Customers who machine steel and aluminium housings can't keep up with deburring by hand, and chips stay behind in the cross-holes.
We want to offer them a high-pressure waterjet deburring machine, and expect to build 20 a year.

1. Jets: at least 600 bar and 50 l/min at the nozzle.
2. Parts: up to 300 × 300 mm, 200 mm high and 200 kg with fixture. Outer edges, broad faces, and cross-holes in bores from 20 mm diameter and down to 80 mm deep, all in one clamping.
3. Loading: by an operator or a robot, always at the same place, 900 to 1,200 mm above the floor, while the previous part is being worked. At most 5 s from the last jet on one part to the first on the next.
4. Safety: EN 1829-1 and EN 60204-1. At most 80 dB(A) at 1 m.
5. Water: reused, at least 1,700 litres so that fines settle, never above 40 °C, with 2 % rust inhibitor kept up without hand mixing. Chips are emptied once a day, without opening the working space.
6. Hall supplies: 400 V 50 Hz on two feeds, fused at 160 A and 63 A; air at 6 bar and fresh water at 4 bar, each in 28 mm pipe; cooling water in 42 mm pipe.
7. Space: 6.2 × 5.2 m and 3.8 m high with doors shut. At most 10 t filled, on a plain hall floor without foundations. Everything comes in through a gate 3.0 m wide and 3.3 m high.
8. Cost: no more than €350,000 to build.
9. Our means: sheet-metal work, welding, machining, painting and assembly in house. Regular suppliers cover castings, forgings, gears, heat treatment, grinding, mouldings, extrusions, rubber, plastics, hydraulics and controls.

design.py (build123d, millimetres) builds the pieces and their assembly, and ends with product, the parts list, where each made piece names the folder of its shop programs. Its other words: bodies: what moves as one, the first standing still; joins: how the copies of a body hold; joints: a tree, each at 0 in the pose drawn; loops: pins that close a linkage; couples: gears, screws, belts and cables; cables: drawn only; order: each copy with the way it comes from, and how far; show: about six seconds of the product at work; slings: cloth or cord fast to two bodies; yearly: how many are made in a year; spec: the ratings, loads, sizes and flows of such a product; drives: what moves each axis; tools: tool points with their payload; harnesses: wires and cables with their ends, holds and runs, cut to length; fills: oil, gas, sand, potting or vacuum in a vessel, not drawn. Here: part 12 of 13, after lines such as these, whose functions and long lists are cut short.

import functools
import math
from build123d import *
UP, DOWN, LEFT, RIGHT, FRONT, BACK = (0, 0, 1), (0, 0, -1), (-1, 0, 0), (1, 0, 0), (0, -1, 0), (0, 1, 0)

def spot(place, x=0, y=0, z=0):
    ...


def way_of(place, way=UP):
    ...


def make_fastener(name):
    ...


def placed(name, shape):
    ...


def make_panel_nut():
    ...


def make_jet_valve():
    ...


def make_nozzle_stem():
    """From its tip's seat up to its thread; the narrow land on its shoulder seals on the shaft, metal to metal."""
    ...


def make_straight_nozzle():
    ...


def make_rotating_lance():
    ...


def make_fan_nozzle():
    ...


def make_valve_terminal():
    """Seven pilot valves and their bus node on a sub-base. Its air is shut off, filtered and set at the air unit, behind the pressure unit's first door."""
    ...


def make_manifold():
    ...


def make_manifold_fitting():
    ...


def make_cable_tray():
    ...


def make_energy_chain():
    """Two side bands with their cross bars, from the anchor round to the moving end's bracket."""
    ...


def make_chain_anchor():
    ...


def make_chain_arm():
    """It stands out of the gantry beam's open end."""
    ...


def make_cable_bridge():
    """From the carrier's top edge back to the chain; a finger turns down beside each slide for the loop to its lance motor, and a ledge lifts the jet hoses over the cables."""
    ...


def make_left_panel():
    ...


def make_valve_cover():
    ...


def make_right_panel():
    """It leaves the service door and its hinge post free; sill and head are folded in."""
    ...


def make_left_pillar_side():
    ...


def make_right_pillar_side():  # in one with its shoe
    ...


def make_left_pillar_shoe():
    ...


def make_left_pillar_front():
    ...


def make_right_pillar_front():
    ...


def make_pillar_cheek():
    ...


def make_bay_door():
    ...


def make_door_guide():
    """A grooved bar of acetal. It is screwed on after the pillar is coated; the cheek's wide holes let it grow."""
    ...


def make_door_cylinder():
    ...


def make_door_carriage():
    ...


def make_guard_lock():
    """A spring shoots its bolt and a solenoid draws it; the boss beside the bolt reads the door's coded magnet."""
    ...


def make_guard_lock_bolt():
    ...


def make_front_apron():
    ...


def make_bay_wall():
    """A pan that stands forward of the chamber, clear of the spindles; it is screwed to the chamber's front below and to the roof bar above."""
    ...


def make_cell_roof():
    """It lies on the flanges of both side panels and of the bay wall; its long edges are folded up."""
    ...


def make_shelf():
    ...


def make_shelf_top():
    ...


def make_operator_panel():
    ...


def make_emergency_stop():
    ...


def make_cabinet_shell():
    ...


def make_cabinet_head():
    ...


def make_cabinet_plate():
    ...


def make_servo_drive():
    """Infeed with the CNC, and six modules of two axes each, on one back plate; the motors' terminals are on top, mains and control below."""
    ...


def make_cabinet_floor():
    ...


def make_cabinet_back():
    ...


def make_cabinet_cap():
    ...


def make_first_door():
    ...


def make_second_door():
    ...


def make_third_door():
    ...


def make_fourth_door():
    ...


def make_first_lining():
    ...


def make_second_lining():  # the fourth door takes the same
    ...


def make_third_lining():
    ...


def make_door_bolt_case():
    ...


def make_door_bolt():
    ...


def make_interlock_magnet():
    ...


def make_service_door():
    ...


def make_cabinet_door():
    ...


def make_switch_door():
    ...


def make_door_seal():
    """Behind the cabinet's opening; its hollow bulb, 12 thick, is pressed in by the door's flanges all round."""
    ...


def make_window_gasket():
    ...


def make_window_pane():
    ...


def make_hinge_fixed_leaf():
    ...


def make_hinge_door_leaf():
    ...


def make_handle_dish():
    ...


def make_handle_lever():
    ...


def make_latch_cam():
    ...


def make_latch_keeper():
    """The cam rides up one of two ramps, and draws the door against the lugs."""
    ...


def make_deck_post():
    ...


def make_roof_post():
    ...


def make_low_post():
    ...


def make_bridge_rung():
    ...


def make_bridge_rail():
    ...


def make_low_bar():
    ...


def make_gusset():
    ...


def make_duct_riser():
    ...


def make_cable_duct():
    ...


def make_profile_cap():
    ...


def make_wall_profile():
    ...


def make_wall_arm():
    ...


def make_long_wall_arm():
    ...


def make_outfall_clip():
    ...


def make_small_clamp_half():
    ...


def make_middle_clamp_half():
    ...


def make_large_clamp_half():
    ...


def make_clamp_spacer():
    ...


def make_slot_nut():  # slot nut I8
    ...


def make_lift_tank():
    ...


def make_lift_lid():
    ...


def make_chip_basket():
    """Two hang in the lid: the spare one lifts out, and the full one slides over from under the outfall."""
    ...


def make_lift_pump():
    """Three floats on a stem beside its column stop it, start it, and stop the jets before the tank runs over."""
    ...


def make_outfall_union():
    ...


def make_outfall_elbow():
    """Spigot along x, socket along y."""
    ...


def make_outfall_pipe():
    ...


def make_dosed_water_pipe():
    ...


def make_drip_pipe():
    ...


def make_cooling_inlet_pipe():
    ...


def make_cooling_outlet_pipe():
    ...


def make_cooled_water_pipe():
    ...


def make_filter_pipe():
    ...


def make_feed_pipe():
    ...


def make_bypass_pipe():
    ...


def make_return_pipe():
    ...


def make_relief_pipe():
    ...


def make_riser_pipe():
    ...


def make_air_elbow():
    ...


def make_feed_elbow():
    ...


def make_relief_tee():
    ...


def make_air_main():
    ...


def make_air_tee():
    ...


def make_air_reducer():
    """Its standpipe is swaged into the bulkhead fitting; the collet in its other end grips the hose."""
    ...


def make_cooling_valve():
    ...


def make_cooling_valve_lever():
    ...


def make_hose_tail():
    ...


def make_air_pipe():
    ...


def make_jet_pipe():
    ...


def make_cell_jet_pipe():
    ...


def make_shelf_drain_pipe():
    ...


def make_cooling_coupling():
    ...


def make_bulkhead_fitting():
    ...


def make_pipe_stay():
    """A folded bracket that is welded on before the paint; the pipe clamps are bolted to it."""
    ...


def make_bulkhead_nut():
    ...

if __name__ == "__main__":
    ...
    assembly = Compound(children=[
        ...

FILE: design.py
        *placed("Nozzle stem", make_nozzle_stem()),  # Nozzle stem
        *placed("Straight nozzle", make_straight_nozzle()),  # Straight nozzle
        *placed("Rotating lance", make_rotating_lance()),  # Rotating lance
        *placed("Fan nozzle", make_fan_nozzle()),  # Fan nozzle
        *placed("Manifold", make_manifold()),  # Manifold
        *placed("Manifold fitting", make_manifold_fitting()),  # Manifold fitting
        *placed("Jet valve", make_jet_valve()),  # Jet valve
        *placed("Valve terminal", make_valve_terminal()),  # Valve terminal
        *placed("Cable tray", make_cable_tray()),  # Cable tray
        *placed("Chain arm", make_chain_arm()),  # Chain arm
        *placed("Cable bridge", make_cable_bridge()),  # Cable bridge
        *placed("Chain anchor", make_chain_anchor()),  # Chain anchor
        *placed("Energy chain", make_energy_chain()),  # Energy chain
        *placed("Left panel", make_left_panel()),  # Left panel
        *placed("Valve cover", make_valve_cover()),  # Valve cover
        *placed("Right panel", make_right_panel()),  # Right panel
        *placed("Left pillar side", make_left_pillar_side()),  # Left pillar side
        *placed("Right pillar side", make_right_pillar_side()),  # Right pillar side
        *placed("Left pillar shoe", make_left_pillar_shoe()),  # Left pillar shoe
        *placed("Left pillar front", make_left_pillar_front()),  # Left pillar front
        *placed("Right pillar front", make_right_pillar_front()),  # Right pillar front
        *placed("Front apron", make_front_apron()),  # Front apron
        *placed("Bay wall", make_bay_wall()),  # Bay wall
        *placed("Cell roof", make_cell_roof()),  # Cell roof
        *placed("Cabinet shell", make_cabinet_shell()),  # Cabinet shell
        *placed("Cabinet head", make_cabinet_head()),  # Cabinet head
        *placed("Cabinet floor", make_cabinet_floor()),  # Cabinet floor
        *placed("Cabinet back", make_cabinet_back()),  # Cabinet back
        *placed("Pillar cheek", make_pillar_cheek()),  # Pillar cheek
        *placed("Bay door", make_bay_door()),  # Bay door
        *placed("Door guide", make_door_guide()),  # Door guide
        *placed("Door cylinder", make_door_cylinder()),  # Door cylinder
        *placed("Door carriage", make_door_carriage()),  # Door carriage
        *placed("Guard lock", make_guard_lock()),  # Guard lock
        *placed("Guard lock bolt", make_guard_lock_bolt()),  # Guard lock bolt
        *placed("Cabinet cap", make_cabinet_cap()),  # Cabinet cap
        *placed("Cabinet plate", make_cabinet_plate()),  # Cabinet plate
        *placed("Servo drive", make_servo_drive()),  # Servo drive
        *placed("Button screw M8x16", make_fastener("ISO7380 M8x16")),  # Button screw M8x16
        *placed("Shelf", make_shelf()),  # Shelf
        *placed("Shelf top", make_shelf_top()),  # Shelf top
        *placed("Operator panel", make_operator_panel()),  # Operator panel
        *placed("Emergency stop", make_emergency_stop()),  # Emergency stop
        *placed("Panel nut", make_panel_nut()),  # Panel nut
        *placed("First door", make_first_door()),  # First door
        *placed("Second door", make_second_door()),  # Second door
        *placed("Third door", make_third_door()),  # Third door
        *placed("Fourth door", make_fourth_door()),  # Fourth door
        *placed("Service door", make_service_door()),  # Service door
        *placed("Cabinet door", make_cabinet_door()),  # Cabinet door
        *placed("Switch door", make_switch_door()),  # Switch door
        *placed("Window gasket", make_window_gasket()),  # Window gasket
        *placed("Window pane", make_window_pane()),  # Window pane
        *placed("Door seal", make_door_seal()),  # Door seal
        *placed("Hinge fixed leaf", make_hinge_fixed_leaf()),  # Hinge fixed leaf
        *placed("Hinge door leaf", make_hinge_door_leaf()),  # Hinge door leaf
        *placed("Handle dish", make_handle_dish()),  # Handle dish
        *placed("Handle lever", make_handle_lever()),  # Handle lever
        *placed("Latch cam", make_latch_cam()),  # Latch cam
        *placed("Latch keeper", make_latch_keeper()),  # Latch keeper
        *placed("First lining", make_first_lining()),  # First lining
        *placed("Second lining", make_second_lining()),  # Second lining
        *placed("Third lining", make_third_lining()),  # Third lining
        *placed("Door bolt case", make_door_bolt_case()),  # Door bolt case
        *placed("Door bolt", make_door_bolt()),  # Door bolt
        *placed("Interlock magnet", make_interlock_magnet()),  # Interlock magnet
        *placed("Deck post", make_deck_post()),  # Deck post
        *placed("Roof post", make_roof_post()),  # Roof post
        *placed("Low post", make_low_post()),  # Low post
        *placed("Bridge rail", make_bridge_rail()),  # Bridge rail
        *placed("Bridge rung", make_bridge_rung()),  # Bridge rung
        *placed("Low bar", make_low_bar()),  # Low bar
        *placed("Gusset", make_gusset()),  # Gusset
        *placed("Duct riser", make_duct_riser()),  # Duct riser
        *placed("Cable duct", make_cable_duct()),  # Cable duct
        *placed("Wall profile", make_wall_profile()),  # Wall profile
        *placed("Wall arm", make_wall_arm()),  # Wall arm
        *placed("Long wall arm", make_long_wall_arm()),  # Long wall arm
        *placed("Outfall clip", make_outfall_clip()),  # Outfall clip
        *placed("Profile cap", make_profile_cap()),  # Profile cap
        *placed("Small clamp half", make_small_clamp_half()),  # Small clamp half
        *placed("Middle clamp half", make_middle_clamp_half()),  # Middle clamp half
        *placed("Large clamp half", make_large_clamp_half()),  # Large clamp half
        *placed("Clamp spacer", make_clamp_spacer()),  # Clamp spacer
        *placed("Slot nut", make_slot_nut()),  # Slot nut
        *placed("Cap screw M6x55", make_fastener("ISO4762 M6x55")),  # Cap screw M6x55
        *placed("Lift tank", make_lift_tank()),  # Lift tank
        *placed("Lift lid", make_lift_lid()),  # Lift lid
        *placed("Lift pump", make_lift_pump()),  # Lift pump
        *placed("Chip basket", make_chip_basket()),  # Chip basket
        *placed("Outfall union", make_outfall_union()),  # Outfall union
        *placed("Outfall elbow", make_outfall_elbow()),  # Outfall elbow
        *placed("Outfall pipe", make_outfall_pipe()),  # Outfall pipe
        *placed("Dosed water pipe", make_dosed_water_pipe()),  # Dosed water pipe
        *placed("Drip pipe", make_drip_pipe()),  # Drip pipe
        *placed("Cooling inlet pipe", make_cooling_inlet_pipe()),  # Cooling inlet pipe
        *placed("Cooling outlet pipe", make_cooling_outlet_pipe()),  # Cooling outlet pipe
        *placed("Cooled water pipe", make_cooled_water_pipe()),  # Cooled water pipe
        *placed("Filter pipe", make_filter_pipe()),  # Filter pipe
        *placed("Feed pipe", make_feed_pipe()),  # Feed pipe
        *placed("Bypass pipe", make_bypass_pipe()),  # Bypass pipe
        *placed("Relief pipe", make_relief_pipe()),  # Relief pipe
        *placed("Return pipe", make_return_pipe()),  # Return pipe
        *placed("Air main", make_air_main()),  # Air main
        *placed("Air pipe", make_air_pipe()),  # Air pipe
        *placed("Jet pipe", make_jet_pipe()),  # Jet pipe
        *placed("Cell jet pipe", make_cell_jet_pipe()),  # Cell jet pipe
        *placed("Shelf drain pipe", make_shelf_drain_pipe()),  # Shelf drain pipe
        *placed("Cooling coupling", make_cooling_coupling()),  # Cooling coupling
        *placed("Bulkhead fitting", make_bulkhead_fitting()),  # Bulkhead fitting
        *placed("Bulkhead nut", make_bulkhead_nut()),  # Bulkhead nut
        *placed("Riser pipe", make_riser_pipe()),  # Riser pipe
        *placed("Feed elbow", make_feed_elbow()),  # Feed elbow
        *placed("Air elbow", make_air_elbow()),  # Air elbow
        *placed("Air tee", make_air_tee()),  # Air tee
        *placed("Air reducer", make_air_reducer()),  # Air reducer
        *placed("Cooling valve", make_cooling_valve()),  # Cooling valve
        *placed("Cooling valve lever", make_cooling_valve_lever()),  # Cooling valve lever
        *placed("Relief tee", make_relief_tee()),  # Relief tee
        *placed("Hose tail", make_hose_tail()),  # Hose tail
        *placed("Pipe stay", make_pipe_stay()),  # Pipe stay
    ])


def hose(d, first, last, *points, finish="black rubber"):
    """A ready-made hose with a union at each end; it leaves both ports along their z."""
    way = [Vector(*p) for p in (spot(first), *points, spot(last))]
    headings = [way_of(first), *([round(v, 3) for v in (b - a).normalized()] for a, b in zip(way, way[2:])), way_of(last, DOWN)]
    return {"d": d, "finish": finish, "through": [["ground", list(p), heading] for p, heading in zip(way, headings)]}
